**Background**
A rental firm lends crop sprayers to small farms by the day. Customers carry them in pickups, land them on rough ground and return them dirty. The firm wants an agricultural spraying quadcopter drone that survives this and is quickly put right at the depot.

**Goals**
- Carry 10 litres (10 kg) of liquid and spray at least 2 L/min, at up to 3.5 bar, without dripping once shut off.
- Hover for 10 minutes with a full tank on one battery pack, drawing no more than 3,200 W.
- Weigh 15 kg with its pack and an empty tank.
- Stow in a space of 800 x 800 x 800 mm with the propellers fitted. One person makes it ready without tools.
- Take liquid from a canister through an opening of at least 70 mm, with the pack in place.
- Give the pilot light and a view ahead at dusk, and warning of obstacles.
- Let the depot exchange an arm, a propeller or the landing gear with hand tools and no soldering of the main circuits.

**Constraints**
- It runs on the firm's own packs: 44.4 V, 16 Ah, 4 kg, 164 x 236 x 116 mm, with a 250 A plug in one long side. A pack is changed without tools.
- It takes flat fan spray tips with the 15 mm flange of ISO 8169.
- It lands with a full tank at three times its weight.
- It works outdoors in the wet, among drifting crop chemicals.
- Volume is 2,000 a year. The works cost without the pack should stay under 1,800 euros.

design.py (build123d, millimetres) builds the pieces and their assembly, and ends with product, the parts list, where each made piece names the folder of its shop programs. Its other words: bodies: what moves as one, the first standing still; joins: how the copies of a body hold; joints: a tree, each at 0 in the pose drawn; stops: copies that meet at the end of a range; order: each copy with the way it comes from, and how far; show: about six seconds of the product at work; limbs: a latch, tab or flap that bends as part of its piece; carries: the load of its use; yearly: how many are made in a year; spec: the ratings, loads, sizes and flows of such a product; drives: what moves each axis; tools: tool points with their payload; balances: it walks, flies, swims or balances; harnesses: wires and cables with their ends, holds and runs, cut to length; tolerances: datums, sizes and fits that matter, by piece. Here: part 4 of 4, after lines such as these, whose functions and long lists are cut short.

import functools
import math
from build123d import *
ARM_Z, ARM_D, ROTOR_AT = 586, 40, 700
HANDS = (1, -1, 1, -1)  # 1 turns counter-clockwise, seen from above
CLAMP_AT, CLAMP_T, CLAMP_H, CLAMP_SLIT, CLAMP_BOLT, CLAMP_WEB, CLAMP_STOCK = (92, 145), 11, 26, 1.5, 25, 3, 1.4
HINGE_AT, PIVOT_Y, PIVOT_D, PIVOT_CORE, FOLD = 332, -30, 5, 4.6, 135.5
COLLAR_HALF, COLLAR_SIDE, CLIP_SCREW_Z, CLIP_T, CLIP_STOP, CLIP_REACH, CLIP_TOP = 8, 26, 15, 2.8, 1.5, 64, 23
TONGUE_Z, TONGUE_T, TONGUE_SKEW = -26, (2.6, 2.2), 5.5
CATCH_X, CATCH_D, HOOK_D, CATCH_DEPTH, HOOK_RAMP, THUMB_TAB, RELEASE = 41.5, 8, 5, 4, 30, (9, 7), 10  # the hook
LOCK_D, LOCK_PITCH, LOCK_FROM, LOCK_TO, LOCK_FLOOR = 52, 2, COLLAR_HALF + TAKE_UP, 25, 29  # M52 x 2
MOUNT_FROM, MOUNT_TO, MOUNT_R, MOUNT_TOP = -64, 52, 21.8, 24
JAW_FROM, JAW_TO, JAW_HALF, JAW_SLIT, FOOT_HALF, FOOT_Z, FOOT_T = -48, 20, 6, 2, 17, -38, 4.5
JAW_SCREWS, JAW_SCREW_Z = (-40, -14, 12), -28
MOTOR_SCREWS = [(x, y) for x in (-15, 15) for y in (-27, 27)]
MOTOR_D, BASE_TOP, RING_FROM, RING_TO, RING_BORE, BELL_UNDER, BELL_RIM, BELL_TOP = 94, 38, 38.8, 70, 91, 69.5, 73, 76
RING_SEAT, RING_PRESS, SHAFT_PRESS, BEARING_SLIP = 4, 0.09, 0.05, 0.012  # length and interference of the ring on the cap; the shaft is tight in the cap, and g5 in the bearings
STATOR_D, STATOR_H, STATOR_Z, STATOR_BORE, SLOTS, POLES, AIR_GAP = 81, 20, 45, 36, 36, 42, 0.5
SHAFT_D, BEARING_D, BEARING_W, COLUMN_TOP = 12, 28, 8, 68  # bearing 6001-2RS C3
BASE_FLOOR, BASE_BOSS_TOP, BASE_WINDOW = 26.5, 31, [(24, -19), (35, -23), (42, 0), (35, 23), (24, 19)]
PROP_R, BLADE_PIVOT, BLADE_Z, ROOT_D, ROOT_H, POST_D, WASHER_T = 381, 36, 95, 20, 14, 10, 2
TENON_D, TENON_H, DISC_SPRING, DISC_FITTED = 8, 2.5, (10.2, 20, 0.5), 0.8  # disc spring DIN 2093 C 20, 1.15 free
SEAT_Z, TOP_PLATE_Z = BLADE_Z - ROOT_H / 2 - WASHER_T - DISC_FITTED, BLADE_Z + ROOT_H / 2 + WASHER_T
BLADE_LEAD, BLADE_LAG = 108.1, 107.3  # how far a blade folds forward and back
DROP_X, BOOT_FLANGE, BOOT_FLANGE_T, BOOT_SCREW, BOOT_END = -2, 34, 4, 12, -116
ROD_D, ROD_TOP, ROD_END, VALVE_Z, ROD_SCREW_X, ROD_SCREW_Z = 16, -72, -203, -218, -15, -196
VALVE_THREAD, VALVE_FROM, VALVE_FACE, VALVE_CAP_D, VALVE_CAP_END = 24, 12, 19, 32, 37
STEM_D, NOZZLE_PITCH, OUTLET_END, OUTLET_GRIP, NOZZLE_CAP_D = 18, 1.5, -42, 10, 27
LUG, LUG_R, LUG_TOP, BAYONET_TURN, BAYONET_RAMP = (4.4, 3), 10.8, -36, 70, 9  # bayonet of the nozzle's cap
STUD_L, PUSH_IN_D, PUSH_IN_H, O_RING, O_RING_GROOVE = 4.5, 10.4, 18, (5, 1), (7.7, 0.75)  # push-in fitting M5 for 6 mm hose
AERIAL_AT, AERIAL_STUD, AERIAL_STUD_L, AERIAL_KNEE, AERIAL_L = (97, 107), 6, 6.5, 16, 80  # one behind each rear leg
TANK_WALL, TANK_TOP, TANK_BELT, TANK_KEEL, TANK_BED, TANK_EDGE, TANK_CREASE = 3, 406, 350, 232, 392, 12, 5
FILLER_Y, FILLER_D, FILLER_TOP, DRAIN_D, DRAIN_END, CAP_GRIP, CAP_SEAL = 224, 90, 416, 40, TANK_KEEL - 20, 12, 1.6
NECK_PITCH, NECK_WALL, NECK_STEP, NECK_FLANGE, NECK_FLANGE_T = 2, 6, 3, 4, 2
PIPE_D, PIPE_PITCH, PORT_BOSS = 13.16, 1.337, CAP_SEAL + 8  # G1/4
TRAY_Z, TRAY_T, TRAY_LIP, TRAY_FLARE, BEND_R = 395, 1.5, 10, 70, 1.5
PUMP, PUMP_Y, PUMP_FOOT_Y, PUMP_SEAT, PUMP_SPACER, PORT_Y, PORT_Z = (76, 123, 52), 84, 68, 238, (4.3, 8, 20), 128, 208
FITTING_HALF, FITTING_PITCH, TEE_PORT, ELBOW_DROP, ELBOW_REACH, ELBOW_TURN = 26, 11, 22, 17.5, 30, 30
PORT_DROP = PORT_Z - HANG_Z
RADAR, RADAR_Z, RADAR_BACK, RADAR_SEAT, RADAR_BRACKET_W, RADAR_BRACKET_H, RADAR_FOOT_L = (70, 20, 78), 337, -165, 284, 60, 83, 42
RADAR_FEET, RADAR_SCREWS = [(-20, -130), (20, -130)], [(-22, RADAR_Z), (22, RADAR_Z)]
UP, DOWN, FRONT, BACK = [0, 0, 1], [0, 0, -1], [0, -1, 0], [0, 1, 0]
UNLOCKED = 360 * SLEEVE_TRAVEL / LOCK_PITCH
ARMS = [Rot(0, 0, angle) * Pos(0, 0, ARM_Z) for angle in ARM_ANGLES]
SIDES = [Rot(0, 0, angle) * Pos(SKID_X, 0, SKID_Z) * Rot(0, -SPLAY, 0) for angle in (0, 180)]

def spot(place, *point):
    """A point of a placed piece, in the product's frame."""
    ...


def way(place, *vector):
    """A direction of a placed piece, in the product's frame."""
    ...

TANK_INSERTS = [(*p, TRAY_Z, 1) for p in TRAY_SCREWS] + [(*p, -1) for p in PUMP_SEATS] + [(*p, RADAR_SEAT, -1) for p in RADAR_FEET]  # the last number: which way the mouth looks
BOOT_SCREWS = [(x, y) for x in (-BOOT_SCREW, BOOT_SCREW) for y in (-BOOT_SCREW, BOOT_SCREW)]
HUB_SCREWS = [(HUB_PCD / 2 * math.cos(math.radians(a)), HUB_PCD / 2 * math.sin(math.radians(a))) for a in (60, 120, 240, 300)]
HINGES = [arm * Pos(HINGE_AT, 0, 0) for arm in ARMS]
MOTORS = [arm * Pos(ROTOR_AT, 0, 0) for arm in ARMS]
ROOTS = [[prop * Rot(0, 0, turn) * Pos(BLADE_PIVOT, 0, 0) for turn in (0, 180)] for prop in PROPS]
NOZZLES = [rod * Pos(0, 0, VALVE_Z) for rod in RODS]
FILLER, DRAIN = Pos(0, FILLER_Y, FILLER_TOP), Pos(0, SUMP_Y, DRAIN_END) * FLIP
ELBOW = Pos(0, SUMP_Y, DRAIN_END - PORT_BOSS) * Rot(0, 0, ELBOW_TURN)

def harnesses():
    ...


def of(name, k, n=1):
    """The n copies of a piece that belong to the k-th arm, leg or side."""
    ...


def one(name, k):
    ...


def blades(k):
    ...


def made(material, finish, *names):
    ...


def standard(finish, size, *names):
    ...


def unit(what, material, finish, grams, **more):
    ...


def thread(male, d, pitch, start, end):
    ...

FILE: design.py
def pieces():
    dark, anodised, painted = "#303032 plastic", "#2a2a2c anodised", "#2a2a2c paint"
    motor = "frameless outrunner motor 8120, 100 KV, 36 slots and 42 poles, sensorless, 2.5 N m, 5.4 N m peak at 57 A"
    pump = "diaphragm pump with brushless motor 48 V 60 W and driver, 5 L/min, 3.5 bar, IP67"
    fitting_holes = [thread(False, 3, 0.5, (s * FITTING_PITCH, 0, 0), (s * FITTING_PITCH, 0, -8)) for s in (-1, 1)]
    table = {
        **made("ASA", "#2238dc plastic", "Canopy"),
        **made("ASA", dark, "Lower shell"),
        **made("PA6-GF30", dark, "Inner hinge", "Outer hinge", "Lock sleeve", "Controller housing", "Skid tee", "Brace tee", "Tank tab", "Outlet holder", "Lamp case", "Lamp bracket"),
        **made("PA6-GF30", "#77777a plastic", "Propeller blade CCW", "Propeller blade CW"),
        **made("acetal (POM)", "black plastic", "Nozzle body", "Valve cap", "Valve plunger", "Stowage clip"),
        **made("acetal (POM)", "#f0e028 plastic", "Nozzle cap"),
        **made("PC", "clear", "Tip lens"),
        **made("HDPE", "white plastic", "Tank", "Filler neck", "Outlet neck"),
        **made("PP", "black plastic", "Filler cap"),
        **made("PP", "white plastic", "Outlet cap"),
        **made("TPU", dark, "Nozzle boot"),
        **made("rubber EPDM", "black rubber", "Root seal", "Skid foot", "Filler seal", "Outlet seal", "Lid gasket", "Lead grommet"),
        **made("rubber FKM", "black rubber", "Diaphragm", "Tip gasket"),
        **made("foam", "black rubber", "Canopy gasket", "Damping pad"),
        **made("aluminium 7075-T6", anodised, "Inner tube", "Leg", "Skid"),
        **made("aluminium 6061-T6", anodised, "Lower plate", "Upper plate"),  # 60 HRB, under the 70 that stainless clinch nuts allow
        **made("aluminium 6061-T6", anodised, "Motor mount", "Bell cap", "Hub", "Hub plate", "Drop rod", "Brace"),
        **made("aluminium 6061-T6", "aluminium", "Bearing spacer", "Leg spacer"),
        **made("aluminium 5052-H32", anodised, "Battery plate", "Pump plate"),
        **made("aluminium 5052-H32", "aluminium", "Radar bracket"),
        **made("aluminium A380", painted, "Root clamp", "Leg socket", "Motor base", "Controller lid"),
        **made("structural steel S355", painted, "Rotor ring"),
        **made("stainless steel 420", "stainless steel", "Motor shaft"),
        **made("stainless steel 304", "stainless steel", "Valve spring"),
        **made("FR4", "green", "Distribution board", "Controller board"),
        **made("FR4", "white", "Tip board", "Lamp board"),
        **standard("stainless steel", "ISO7380 M3x25", "Canopy screw"),
        **standard("stainless steel", "ISO7380 M3x20", "Rear canopy screw"),
        **standard("stainless steel", "ISO7380 M3x8", "Board screw", "Boot screw", "Fitting screw", "Radar screw"),
        **standard("stainless steel", "ISO7380 M4x8", "Plate screw"),
        **standard("#303032 blackened stainless steel", "ISO7380 M5x16", "Hub plate screw"),
        **standard("#303032 blackened stainless steel", "ISO4762 M3x10", "Hub screw"),
        **standard("stainless steel", "ISO4762 M3x12", "Mount screw"),
        **standard("stainless steel", "ISO4762 M3x16", "Lamp bolt"),
        **standard("stainless steel", "ISO4762 M4x10", "Motor screw", "Key screw", "Pump screw"),
        **standard("stainless steel", "ISO4762 M4x30", "Leg bolt", "Rear pump screw"),
        **standard("stainless steel", "ISO4762 M4x60", "Clamp bolt"),
        **standard("stainless steel", "ISO4762 M5x14", "Tank screw"),
        **standard("stainless steel", "ISO4762 M5x65", "Pivot bolt"),
        **standard("stainless steel", "TAPPING 2.2x9.5", "Controller screw", "Lid screw", "Nozzle screw"),
        **standard("stainless steel", "TAPPING 2.9x9.5", "Clip screw", "Lamp case screw"),
        **standard("stainless steel", "ISO10511 M3", "Lamp nut"),
        **standard("stainless steel", "ISO7040 M5", "Pivot nut"),
        **standard("stainless steel", "ISO7089 M4", "Washer"),
        **standard("stainless steel", "ISO7089 M5", "Tab washer"),
        **standard("stainless steel", "ISO4035 M6", "Aerial nut"),
        **standard("stainless steel", "CLINCH M3", "Canopy nut"),
        **standard("stainless steel", "CLINCH M4", "Plate nut"),
        **standard("stainless steel", "STANDOFF M3x8", "Standoff"),
        **standard("brass", "INSERT M4x6", "Tank insert"),
        **standard("brass", "INSERT M5x10", "Tab insert"),
        "Fitting O-ring": {"bought": "ORING 5x1", "material": "rubber FKM", "finish": "black rubber"},
        **standard("steel", "BEARING 6001", "Bearing inner ring", "Bearing outer ring"),  # clearance C3, rubber-sealed on both sides; balls and seals are left out
        **{name: unit("blind rivet 3.2 x 8, dome, aluminium, grip 3.5 to 5", "aluminium AlMg3.5", finish, 0.4, set=True)
           for name, finish in (("Hinge rivet", "aluminium"), ("Spigot rivet", anodised), ("Leg rivet", anodised), ("Brace rivet", anodised), ("Tab rivet", anodised))},
        "Mount rivet": unit("blind rivet 3.2 x 6, dome, aluminium, grip 1.5 to 3.5", "aluminium AlMg3.5", anodised, 0.35, set=True),
        "Housing rivet": unit("blind rivet 3.2 x 10, dome, aluminium, grip 5 to 7", "aluminium AlMg3.5", anodised, 0.45, set=True),
        "Outer tube": unit("carbon fibre tube 40 x 37, roll-wrapped, cut and drilled", "carbon fibre", "#38383a plastic", 112),  # the tube's maker cuts the holes
        "Bore circlip": unit("bore circlip DIN 472 28 x 1.2, groove 29.4 x 1.3", "spring steel", "blackened spring steel", 1.8, flexible=True),
        "Wave washer": unit("wave spring washer 12 x 18 x 0.2, for 12 mm shaft, 25 N", "stainless spring steel 301", "stainless steel", 0.2, flexible=True),
        "Hub plate washer": unit("large washer ISO7093 M5, 15 x 1, stainless", "stainless steel 304", "#303032 blackened stainless steel", 1.2),
        "Pump spacer": unit("aluminium round spacer M4 x 20, plain, outside 8", "aluminium", anodised, 1.9),
        "Stator": unit(motor, "laminated silicon steel", "steel", 215),
        "Windings": unit(motor, "copper, varnished", "copper", 120),
        "Rotor magnets": unit(motor, "neodymium magnets", "nickel", 110),
        "Circlip": unit("shaft circlip DIN 471 12 x 1, groove 11.5 x 1.1", "spring steel", "blackened spring steel", 0.5, flexible=True),
        "Friction washer": unit("ptfe washer M10, 10.5 x 20 x 2", "ptfe", "black plastic", 1),
        "Disc spring": unit("disc spring DIN 2093 C, 20 x 10.2 x 0.5, 254 N", "stainless spring steel 301", "stainless steel", 0.9, flexible=True),
        "Thrust washer": unit("ptfe washer M5, 5.3 x 10 x 0.5", "ptfe", "black plastic", 0.1),
        "Thermal pad": unit("thermal pad 26 x 32 x 1.5, 6 W/mK", "silicone", "grey rubber", 3.6),
        "Grommet": unit("rubber grommet for a 30 mm hole, 30 x 24, 2 mm panel", "rubber", "black rubber", 3.1, flexible=True),
        "Arm grommet": unit("rubber grommet for a 10 mm hole, 10 x 8, 1.2 mm panel", "rubber", "black rubber", 0.3, flexible=True),
        "Flight controller": unit("flight controller for crop spraying, 5 V 3 W, with gyros, accelerometers, barometer, flight boundary and landing on a lost link", "aluminium", "black paint", 87),
        "Power module": unit("power module, 12S in, 5 V 3 A and 12 V 2 A out, with voltage sensing", "aluminium", "black paint", 41),
        "Radio receiver": unit("radio receiver and video link, 2.4 GHz, 5 V 2 W, with two aerial sockets", "ABS", "black plastic", 35),
        "Aerial": unit("whip aerial 2.4 GHz, M6 stud, with coaxial lead", "TPU", "black plastic", 9, threads=[thread(True, AERIAL_STUD, 1, (0, 0, 0), (0, 0, AERIAL_STUD_L))]),
        "Satellite receiver": unit("satellite receiver with compass, 5 V 0.5 W", "ABS", "white plastic", 40),
        "Camera": unit("micro camera 19 x 19, 5 V 1 W, with M12 lens", "ABS", "black plastic", 9),
        "Lamp lens": unit("LED collimator lens 20 mm, 30 degrees", "acrylic", "#f4f470 plastic", 2.5),
        "Radar": unit("obstacle radar 24 GHz, 5 V 2 W, IP67", "PC", "black plastic", 110, threads=[thread(False, 3, 0.5, (x, 0, z - RADAR_Z), (x, -8, z - RADAR_Z)) for x, z in RADAR_SCREWS]),
        "Battery": unit("lithium polymer battery 12S, 44.4 V 16 Ah, 15C, cased, with protection (BMS), 250 A fuse and thermistor", "PC-ABS", "#b4b8bc plastic", 4000),
        "Battery plug": unit("anti-spark plug QS12, 250 A", "PA6", "black plastic", 55),
        "Battery strap": unit("hook-and-loop strap 38 x 650", "fabric", "dark grey fabric", 25),
        "Accessory socket": unit("XT90E panel socket, 45 A", "PA6", "#d8a820 plastic", 12),
        "Pump": unit(pump, "PA6-GF30", "black plastic", 290),
        "Pump rotor": unit(pump, "steel", "steel", 100),
        "Filter": unit("in-line filter 50 mesh, 12 mm push-in ports", "PP", "black plastic", 35, threads=fitting_holes),
        "Flow meter": unit("turbine flow meter 0.2 to 6 L/min, 5 V, pulse output, 8 mm ports", "acetal (POM)", "white plastic", 40, threads=fitting_holes),
        "Main tee": unit("push-in tee 8 mm with mounting stud, 10 bar", "PBT", "black plastic", 14, threads=[thread(False, 3, 0.5, (0, 0, -PORT_DROP), (0, 0, -PORT_DROP - 8))]),
        "Hose tee": unit("push-in reducing tee 6-8-6 mm, 10 bar", "PBT", "black plastic", 11),
        "Tee clip": unit("double pipe clip 20 and 14 mm", "PA6", "black plastic", 1.2, flexible=True),
        "Hose clip": unit("cross pipe clip 26 and 6 mm", "PA6", "black plastic", 0.9, flexible=True),
        "Hose grommet": unit("rubber grommet for a 10 mm hole, 6 mm bore", "rubber EPDM", "black rubber", 0.6, flexible=True),
        "Outlet elbow": unit("push-in elbow G1/4, 12 mm tube, 10 bar", "PBT", "black plastic", 20, threads=[thread(True, PIPE_D, PIPE_PITCH, (0, 0, 0), (0, 0, 7))]),
        "Hose fitting": unit("push-in fitting M5, 6 mm tube, straight, round body, 10 bar", "brass, nickel plated", "nickel", 5, threads=[thread(True, 5, 0.8, (0, 0, 0), (0, 0, -STUD_L))]),
        "Vent valve": unit("umbrella vent valve for a 6 mm hole", "silicone", "black rubber", 0.7, flexible=True),
        "Strainer": unit("tip strainer 50 mesh, 15 mm flange", "PP", "blue plastic", 1),
        "Spray tip": unit("flat fan spray tip 110-015, 0.57 L/min at 2.76 bar", "acetal (POM)", "#f0e028 plastic", 1.5),
    }
    lock = (LOCK_D, LOCK_PITCH, (LOCK_FROM, 0, 0), (LOCK_TO, 0, 0))
    valve = (VALVE_THREAD, NOZZLE_PITCH, (VALVE_FROM, 0, 0), (VALVE_FACE, 0, 0))
    filler, drain = ((d, NECK_PITCH, (0, 0, -CAP_GRIP), (0, 0, 0)) for d in (FILLER_D, DRAIN_D))
    threads = {
        "Outer hinge": [thread(True, *lock)], "Lock sleeve": [thread(False, *lock)],
        "Nozzle body": [thread(True, *valve), thread(False, 5, 0.8, (0, 0, ROD_END - VALVE_Z), (0, 0, 7))], "Valve cap": [thread(False, *valve)],
        "Root clamp": [thread(False, 4, 0.7, (CLAMP_AT[0], 0, CLAMP_H), (CLAMP_AT[0], 0, ARM_D / 2))],
        "Filler neck": [thread(True, *filler)], "Filler cap": [thread(False, *filler)], "Outlet neck": [thread(True, *drain)],
        "Outlet cap": [thread(False, *drain), thread(False, PIPE_D, PIPE_PITCH, (0, 0, PORT_BOSS), (0, 0, CAP_SEAL))],
        "Motor mount": [thread(False, 3, 0.5, (x, -JAW_SLIT / 2, JAW_SCREW_Z), (x, -JAW_HALF, JAW_SCREW_Z)) for x in JAW_SCREWS]
                       + [thread(False, 3, 0.5, (DROP_X + x, y, FOOT_Z), (DROP_X + x, y, FOOT_Z + FOOT_T)) for x, y in BOOT_SCREWS],
        "Motor base": [thread(False, 4, 0.7, (*p, MOUNT_TOP), (*p, BASE_BOSS_TOP)) for p in MOTOR_SCREWS],
        "Bell cap": [thread(False, 3, 0.5, (*p, BELL_TOP), (*p, BELL_UNDER)) for p in HUB_SCREWS],
        "Hub": [thread(False, 5, 0.8, (s * BLADE_PIVOT, 0, TOP_PLATE_Z + TENON_H), (s * BLADE_PIVOT, 0, TOP_PLATE_Z - 14)) for s in (-1, 1)],
    }
    return {name: {**piece, **({"threads": threads[name]} if name in threads else {})} for name, piece in table.items()}


def bodies():
    arm = {"Outer hinge": 1, "Outer tube": 1, "Controller housing": 1, "Controller board": 1, "Controller screw": 4, "Thermal pad": 1, "Lid gasket": 1, "Controller lid": 1, "Lid screw": 4,
           "Motor mount": 1, "Mount screw": 3, "Tip lens": 1, "Tip board": 1, "Motor base": 1, "Motor screw": 4, "Stator": 1, "Windings": 1, "Bearing outer ring": 2, "Bearing spacer": 1,
           "Spigot rivet": 2, "Housing rivet": 2, "Mount rivet": 4, "Bore circlip": 1, "Fitting O-ring": 1, "Tip gasket": 1,
           "Lead grommet": 1, "Hose fitting": 1, "Valve plunger": 1, "Hose grommet": 1, "Nozzle boot": 1, "Boot screw": 4, "Drop rod": 1, "Nozzle screw": 1, "Nozzle body": 1, "Diaphragm": 1, "Valve spring": 1, "Valve cap": 1, "Strainer": 1, "Spray tip": 1, "Nozzle cap": 1}
    rotor = {"Bell cap": 1, "Motor shaft": 1, "Bearing inner ring": 2, "Circlip": 1, "Rotor magnets": 1, "Rotor ring": 1, "Hub": 1, "Hub screw": 4, "Hub plate": 1, "Friction washer": 4, "Disc spring": 2,
             "Wave washer": 1, "Hub plate washer": 2, "Hub plate screw": 2}
    table = {"airframe": ["Lower shell-1"], "pump rotor": ["Pump rotor-1"]}
    for k in range(4):
        table[f"arm {k + 1}"] = [copy for name, n in arm.items() for copy in of(name, k, n)]
        table[f"sleeve {k + 1}"] = of("Lock sleeve", k)
        table[f"rotor {k + 1}"] = [copy for name, n in rotor.items() for copy in of(name, k, n)]
        table.update({f"blade {k + 1}{letter}": [copy] for letter, copy in zip("ab", blades(k))})
    return table


def joins():
    """Metal threads without a lock nut get medium threadlocker, and the rotor's press fits retaining compound. Glue is epoxy on tubes, stator and magnets,
    silicone that can be cut free on lenses, camera, socket and tip board, and adhesive film on gasket, pads and modules."""
    table = [["Canopy gasket-1", "Lower shell-1", "glue"], ["Damping pad-1", "Distribution board-1", "glue"], ["Flight controller-1", "Damping pad-1", "glue"],
             ["Power module-1", "Lower plate-1", "glue"], ["Radio receiver-1", "Upper plate-1", "glue"], ["Satellite receiver-1", "Upper plate-1", "glue"],
             ["Outlet holder-1", "Leg-1", "glue"], ["Accessory socket-1", "Outlet holder-1", "glue"], ["Vent valve-1", "Filler cap-1", "press"], ["Battery plug-1", "Battery-1", "press"],
             ["Battery strap-1", "Battery plate-1", "tie"], ["Battery strap-1", "Battery-1", "tie"]]  # the strap closes by hook and loop, and the plug holds by its contact springs
    table += [[copy, "Tank-1", "weld"] for copy in ("Filler neck-1", "Outlet neck-1")]
    table += [[copy, "Lamp case-1", "glue"] for copy in ("Camera-1", *of("Lamp lens", 0, 2))]
    table += [[copy, "Lower plate-1", "press"] for copy in of("Plate nut", 0, 28) + of("Standoff", 0, 4)]
    table += [[copy, "Upper plate-1", "press"] for copy in of("Canopy nut", 0, 6)]
    table += [[copy, "Tank-1", "press"] for copy in of("Tank insert", 0, len(TANK_INSERTS)) + of("Tab insert", 0, 4)]
    table += [[one("Tee clip", k), other, "clamp"] for k in range(2) for other in (one("Leg", k + 1), one("Hose tee", k))]
    table += [[one("Hose clip", k), one("Leg socket", 3 * k), "clamp"] for k in range(2)]
    for k in range(4):
        pairs = [("Root seal", "Inner tube", "press"), ("Inner hinge", "Inner tube", "glue"), ("Outer hinge", "Outer tube", "glue"), ("Controller housing", "Outer tube", "glue"), ("Motor mount", "Outer tube", "clamp"),
                 ("Thermal pad", "Controller lid", "glue"), ("Tip lens", "Motor mount", "glue"), ("Tip board", "Tip lens", "glue"), ("Stator", "Motor base", "glue"),
                 ("Motor shaft", "Bell cap", "press"), ("Rotor ring", "Bell cap", "press"), ("Rotor magnets", "Rotor ring", "glue"), ("Drop rod", "Nozzle boot", "press"),
                 ("Hose grommet", "Motor mount", "press"), ("Lead grommet", "Motor base", "press"), ("Lead grommet", "Controller housing", "press"), ("Root clamp", "Inner tube", "clamp"), ("Circlip", "Motor shaft", "clamp"),
                 ("Leg socket", "Leg", "glue"), ("Tank tab", "Leg", "glue"), ("Skid tee", "Leg", "glue")]
        table += [[one(a, k), one(b, k), how] for a, b, how in pairs]
        table += [[ring, one("Motor base", k), "press"] for ring in of("Bearing outer ring", k, 2)]
        table += [[one("Skid foot", k), one("Skid", k // 2), "press"], [one("Skid tee", k), one("Skid", k // 2), "glue"]]  # the tees are bonded as well as riveted: the epoxy fills their draft
        table += [[tee_copy, member, "glue"] for tee_copy, brace in zip(of("Brace tee", k, 2), of("Brace", k // 2, 2)) for member in (one("Leg", k), brace)]
    return table


def joints():
    table = [{"name": "pump", "type": "hinge", "on": "airframe", "moves": "pump rotor", "at": [0, PUMP_Y, PORT_Z], "axis": [0, 1, 0]}]
    for k, hand in enumerate(HANDS):
        n = k + 1
        table += [
            {"name": f"fold {n}", "type": "hinge", "on": "airframe", "moves": f"arm {n}", "at": spot(HINGES[k], 0, PIVOT_Y, 0), "axis": DOWN, "range": [0, FOLD],
             "after": {f"lock {n}": UNLOCKED, f"catch {(k - 1) % 4 + 1}": RELEASE}, "holds_by": "hand"},  # the sleeve holds it open, the next hinge's clip folded
            {"name": f"lock {n}", "type": "screw", "on": f"arm {n}", "moves": f"sleeve {n}", "at": spot(HINGES[k], LOCK_FROM, 0, 0), "axis": way(ARMS[k], 1, 0, 0),
             "pitch": LOCK_PITCH, "range": [0, UNLOCKED], "comes_out": True},  # it leaves its thread after 8 turns and slides the rest
            {"name": f"rotor {n}", "type": "hinge", "on": f"arm {n}", "moves": f"rotor {n}", "at": spot(MOTORS[k], 0, 0, STATOR_Z), "axis": [0, 0, hand]}]
        table += [{"name": f"blade {n}{letter}", "type": "hinge", "on": f"rotor {n}", "moves": f"blade {n}{letter}", "at": spot(root, 0, 0, BLADE_Z), "axis": [0, 0, hand],
                   "range": [-BLADE_LAG, BLADE_LEAD], "holds_by": [washer, copy]} for letter, root, copy, washer in zip("ab", ROOTS[k], blades(k), of("Friction washer", k, 4)[0::2])]
    return table


def stops():
    table = []
    for k in range(4):
        table += [{"joint": f"fold {k + 1}", "at": 0, "between": [one("Outer hinge", k), one("Inner hinge", k)]},
                  {"joint": f"fold {k + 1}", "at": FOLD, "between": [one("Tip lens", k), one("Stowage clip", (k - 1) % 4)]},
                  {"joint": f"lock {k + 1}", "at": 0, "between": [one("Lock sleeve", k), one("Inner hinge", k)]}]
        table += [{"joint": f"blade {k + 1}{letter}", "at": end, "between": [copy, one("Hub", k)]} for letter, copy in zip("ab", blades(k)) for end in (-BLADE_LAG, BLADE_LEAD)]
    return table


def put(copies, side=None, travel=40):
    return {"put": [copies] if isinstance(copies, str) else copies, **({"from": side, "travel": travel} if side else {})}


def group(name, steps, side=None, travel=40):
    """Builds a group aside, and puts it in."""
    return [{"group": name, "steps": steps}, put("@" + name, side, travel)]


def side_frame(k):
    out, up, fore, aft = (way(SIDES[k], *v) for v in ((1, 0, 0), UP, FRONT, BACK))
    down, (a, b) = way(SIDES[k], *DOWN), (2 * k, 2 * k + 1)
    teed = lambda j: [put(one("Leg", j)), put(one("Tank tab", j), up, 230), *(put(rivet, side, 20) for rivet, side in zip(of("Tab rivet", j, 2), (aft, fore))),
                      put(one("Brace tee", 2 * j), down, 180), put(one("Brace tee", 2 * j + 1), up, 200), *([put("Outlet holder-1", up, 70)] if j == 0 else [])]
    return [*teed(a), put(of("Brace", k, 2), aft), *group(f"leg {b + 1}", teed(b), aft),
            *group(f"skid {k + 1}", [put(one("Skid", k)), put(one("Skid tee", a), fore, 220), put(one("Skid tee", b), aft, 220), put(one("Skid foot", a), fore, 70), put(one("Skid foot", b), aft, 70)], down),
            put(of("Leg socket", k, 2), up), put(of("Leg rivet", k, 10) + of("Brace rivet", k, 8)[0::2], out, 20), put(of("Leg rivet", 10 + k, 2) + of("Brace rivet", k, 8)[1::2], way(SIDES[k], -1, 0, 0), 20),
            *group(f"hose tee {k + 1}", [put(one("Hose tee", k)), put(one("Tee clip", k), down, 20)], out), put(one("Hose clip", k), out), *([put("Accessory socket-1", FRONT)] if k == 0 else [])]


def tank_steps():
    """The main tee is pushed onto the flow meter's short hose before either is screwed to the plate."""
    return [put("Tank-1"), put(of("Tank insert", 0, 4), UP, 15), put(of("Tank insert", 0, len(TANK_INSERTS))[4:] + of("Tab insert", 0, 4), DOWN, 15),
            put("Filler neck-1", UP), put("Outlet neck-1", DOWN), put("Battery plate-1", UP), put(of("Plate screw", 0, 4), UP, 20),
            *group("outlet", [put("Outlet cap-1"), put("Outlet seal-1", UP, 20), put("Outlet elbow-1", DOWN, 20)], DOWN),
            put(of("Pump spacer", 0, 2), DOWN),
            *group("pump plate", [put("Pump plate-1"), put(["Filter-1", "Flow meter-1"], DOWN), put("Main tee-1", [-1, 0, 0]), put(of("Fitting screw", 0, 5), UP, 20)], DOWN),
            put(["Pump-1", "Pump rotor-1"], DOWN), put(of("Washer", 0, 4), DOWN, 60), put(of("Pump screw", 0, 2) + of("Rear pump screw", 0, 2), DOWN, 60),
            *group("radar", [put("Radar bracket-1"), put("Radar-1", FRONT), put(of("Radar screw", 0, 2), BACK, 20)], FRONT, 60), put(["Plate screw-5", "Plate screw-6"], DOWN, 20),
            *group("filler", [put("Filler cap-1"), put("Filler seal-1", DOWN, 20), put("Vent valve-1", UP, 20)], UP)]


def lamp_steps():
    return [put("Lamp case-1"), put(["Camera-1", *of("Lamp lens", 0, 2)], BACK), put("Lamp board-1", BACK), put("Lamp bracket-1", BACK), put(of("Lamp case screw", 0, 2), BACK, 20)]


def root_steps(k):
    out, inward, left, right = (way(ARMS[k], *v) for v in ((1, 0, 0), (-1, 0, 0), BACK, FRONT))
    return [put(one("Inner tube", k)), put(one("Inner hinge", k), out, 70), *(put(of("Hinge rivet", k, 6)[i::3], side, 20) for i, side in enumerate((left, UP, right))),
            put(one("Stowage clip", k), left), put(of("Clip screw", k, 2), left, 50), put(one("Arm grommet", k), DOWN, 15), put(one("Root seal", k), inward, 100)]


def motor_steps(k):
    rings = list(zip(of("Bearing outer ring", k, 2), of("Bearing inner ring", k, 2)))
    bell = [put(one("Bell cap", k)), put(one("Motor shaft", k), UP, 60), put(one("Rotor ring", k), DOWN, 60), put(one("Rotor magnets", k), DOWN, 50)]
    return [put(one("Motor base", k)), put(one("Lead grommet", k), way(ARMS[k], -1, 0, 0), 15), put(list(rings[1]), DOWN, 50), put(one("Bearing spacer", k), DOWN), put(list(rings[0]), DOWN), put(one("Bore circlip", k), DOWN, 15),
            put([one("Stator", k), one("Windings", k)], UP, 50), put(one("Wave washer", k), UP, 15), *group(f"bell {k + 1}", bell, UP, 60), put(one("Circlip", k), DOWN, 15)]


def nozzle_steps(k):
    side = way(NOZZLES[k], 1, 0, 0)
    bayonet = {"at": spot(NOZZLES[k], 0, 0, LUG_TOP), "axis": UP, "angle": BAYONET_TURN}
    return [put(one("Nozzle body", k)), *group(f"inlet {k + 1}", [put(one("Hose fitting", k)), put(one("Fitting O-ring", k), DOWN, 15)], UP, 30),
            *(put(one(name, k), side, 30) for name in ("Diaphragm", "Valve plunger", "Valve spring", "Valve cap")), put(one("Strainer", k), DOWN, 30),
            {"group": f"cap {k + 1}", "steps": [put(one("Nozzle cap", k)), put(one("Spray tip", k), UP, 30), put(one("Tip gasket", k), UP, 30)]}, {**put(f"@cap {k + 1}", DOWN, 30), "turn": bayonet}]


def arm_steps(k):
    out, inward, left, right = (way(ARMS[k], *v) for v in ((1, 0, 0), (-1, 0, 0), BACK, FRONT))
    rivets = of("Housing rivet", k, 2) + of("Mount rivet", k, 4)
    return [put(one("Outer tube", k)), put(one("Outer hinge", k), inward, 80), put(of("Spigot rivet", k, 2), right, 20), put(one("Lock sleeve", k), out, 420),
            put(one("Controller housing", k), out, 230), put(one("Motor mount", k), out, 120), put(of("Mount screw", k, 3), left), put(rivets[0::2], left, 20), put(rivets[1::2], right, 20),
            *group(f"motor {k + 1}", motor_steps(k), out), put(of("Motor screw", k, 4), DOWN, 70),  # the motor slides along its flange: first its leads enter the duct, then the bung
            put(one("Hose grommet", k), DOWN, 15), put(one("Nozzle boot", k), DOWN), put(of("Boot screw", k, 4), DOWN, 90), put(one("Drop rod", k), DOWN, 60)]


def closing_steps(k):
    """What goes on an arm once its leads and hose are in."""
    return [put(one("Controller board", k), UP), put(of("Controller screw", k, 4), UP, 20),
            put(one("Lid gasket", k), UP), *group(f"lid {k + 1}", [put(one("Controller lid", k)), put(one("Thermal pad", k), DOWN, 20)], UP), put(of("Lid screw", k, 4), UP, 25),
            *group(f"tip lamp {k + 1}", [put(one("Tip lens", k)), put(one("Tip board", k), way(ARMS[k], -1, 0, 0), 20)], way(ARMS[k], 1, 0, 0), 20),
            *group(f"nozzle {k + 1}", nozzle_steps(k), DOWN, 20), put(one("Nozzle screw", k), way(NOZZLES[k], -1, 0, 0), 30)]


def propeller_steps(k):
    washers = of("Friction washer", k, 4)
    return [put(one("Hub", k), UP), put(of("Hub screw", k, 4), UP), put(of("Disc spring", k, 2), UP), put(washers[0::2], UP), put(blades(k), UP), put(washers[1::2], UP), put(one("Hub plate", k), UP),
            put(of("Hub plate washer", k, 2), UP), put(of("Hub plate screw", k, 2), UP)]


def order():
    nuts = of("Plate nut", 0, 28)
    steps = [*group("tank", tank_steps()), *group("left side", side_frame(0), [1, 0, 0], 120), *group("right side", side_frame(1), [-1, 0, 0], 120), put(of("Tab washer", 0, 4), DOWN, 30), put(of("Tank screw", 0, 4), DOWN, 30),
             *group("shell", [put("Lower shell-1"), put(of("Grommet", 0, 2), DOWN, 15), put(of("Leg spacer", 0, 12), UP, 25)], UP), put(of("Aerial", 0, 2), DOWN, 15), put(of("Aerial nut", 0, 2), UP, 15),
             *group("lower plate", [put("Lower plate-1"), put(nuts[:16] + of("Standoff", 0, 4), DOWN, 15), put(nuts[16:], UP, 15), put("Distribution board-1", UP), put(of("Board screw", 0, 4), UP, 20),
                                    put(["Damping pad-1", "Power module-1"], UP), put("Flight controller-1", UP)], UP, 80),
             *({"put": of("Leg bolt", k, 6), "path": [[0, 0, -32], [inward, 0, 0], [0, -320, 0]]} for k, inward in enumerate((-50, 50))),
             *group("headlamp", lamp_steps(), FRONT), put(of("Lamp bolt", 0, 2), FRONT), put(of("Lamp nut", 0, 2), BACK, 15), put(of("Root clamp", 0, 4), UP, 70)]
    for k in range(4):
        steps += group(f"root {k + 1}", root_steps(k), way(ARMS[k], 1, 0, 0), 100)
    steps += [*group("upper plate", [put("Upper plate-1"), put(of("Canopy nut", 0, 6), DOWN, 15), put(["Radio receiver-1", "Satellite receiver-1"], UP)], UP),
              put(of("Key screw", 0, 4), UP, 20), put(of("Clamp bolt", 0, 16), UP, 70)]
    for k in range(4):
        steps += [*group(f"arm {k + 1}", arm_steps(k), way(ARMS[k], 1, 0, 0), 70), put(one("Thrust washer", k), way(ARMS[k], *FRONT), 20), put(one("Pivot bolt", k), UP, 80), put(one("Pivot nut", k), DOWN, 20)]
    for k in range(4):
        steps += closing_steps(k)
    steps += [put("Canopy gasket-1", UP), put("Canopy-1", UP, 90), put(of("Canopy screw", 0, 4) + of("Rear canopy screw", 0, 2), UP),
              {"put": ["Battery-1"], "path": [[0, 0, TRAY_LIP], [0, -320, 0]]}, {"put": ["Battery strap-1"], "in_place": "threaded"}, put("Battery plug-1", [1, 0, 0], 12)]
    for k in range(4):
        steps += propeller_steps(k)
    return steps


def show():
    every = lambda name, value: {f"{name} {n}": value for n in range(1, 5)}
    folded = {f"blade {k + 1}{letter}": s * hand * 90 for k, hand in enumerate(HANDS) for letter, s in zip("ab", (1, -1))}
    return [{"move": {**every("rotor", 1440), "pump": 1440}, "seconds": 3, "steady": True}, {"move": {**folded, **every("lock", UNLOCKED), **every("catch", RELEASE)}, "seconds": 1},
            {"move": every("fold", FOLD), "seconds": 1.2}, {"move": every("catch", 0), "seconds": 0.2}, {"move": every("catch", RELEASE), "seconds": 0.2}, {"move": every("fold", 0), "seconds": 1.2},
            {"move": {**dict.fromkeys(folded, 0), **every("lock", 0), **every("catch", 0)}, "seconds": 1}]


product = {
    "name": "Agricultural spraying quadcopter drone, 10 L",
    "yearly": 2000,
    "pieces": pieces(),
    "bodies": bodies(),
    "joins": joins(),
    "joints": joints(),
    "stops": stops(),
    "limbs": [{"name": f"catch {k + 1}", "of": one("Stowage clip", k), "box": [[-20, COLLAR_SIDE + CLIP_T + 2, TONGUE_Z - THUMB_TAB[1] - 1], [20, CLIP_REACH + THUMB_TAB[0] + 1, CATCH_DEPTH + 1 - MOUNT_R]],
               "at": spot(HINGES[k], 0, COLLAR_SIDE + CLIP_T + 2, TONGUE_Z + TONGUE_T[0] / 2), "axis": way(ARMS[k], -1, 0, 0), "range": [0, RELEASE]} for k in range(4)],
    # Each rotor lifts 6.8 kg in hover at 2,600 rpm and 2.5 N m, and 14.7 kg at 3,800 rpm and 5.4 N m
    "drives": [{"joint": f"rotor {k + 1}", "by": [one("Stator", k), one("Rotor magnets", k)], "rated": 2.5, "peak": 5.4, "speed": 3800 * 6} for k in range(4)]
              + [{"joint": "pump", "by": ["Pump-1", "Pump rotor-1"], "rated": 0.13, "peak": 0.3, "speed": 3500 * 6}],
    "tools": [{"on": "Tank-1", "at": [0, 0, TANK_KEEL + TANK_WALL], "payload_kg": 10}],
    "balances": True,
    "carries": [{"on": ["Tank-1"], "newtons": 98}],
    "tolerances": {"Rotor ring": {"features": [{"at": [RING_BORE / 2, 0, RING_TO - 2], "size": "H6"}]},
                   "Bell cap": {"features": [{"at": [(RING_BORE + RING_PRESS) / 2, 0, RING_TO - 2], "size": "h6"}, {"at": [SHAFT_D / 2, 0, RING_TO], "size": "H6"}]}},
    "harnesses": harnesses(),
    "order": order(),
    "show": show(),
    "spec": {"grams": 15000, "volts": 44.4, "watts": 3200, "run_hours": 0.17, "use": "outdoor, wet", "rpm": 2600,
             "loads": [{"on": "Hub-1", "newtons": 144, "way": UP, "at": spot(MOTORS[0], 0, 0, BLADE_Z)}, {"in": "Nozzle body-1", "bar": 3.5}],
             "flows": [{"of": "water", "bar": 0.02, "in": spot(FILLER, 0, 0, -5), "out": spot(ELBOW, 3 - ELBOW_REACH, 0, -ELBOW_DROP), "bore": 6}]},
}
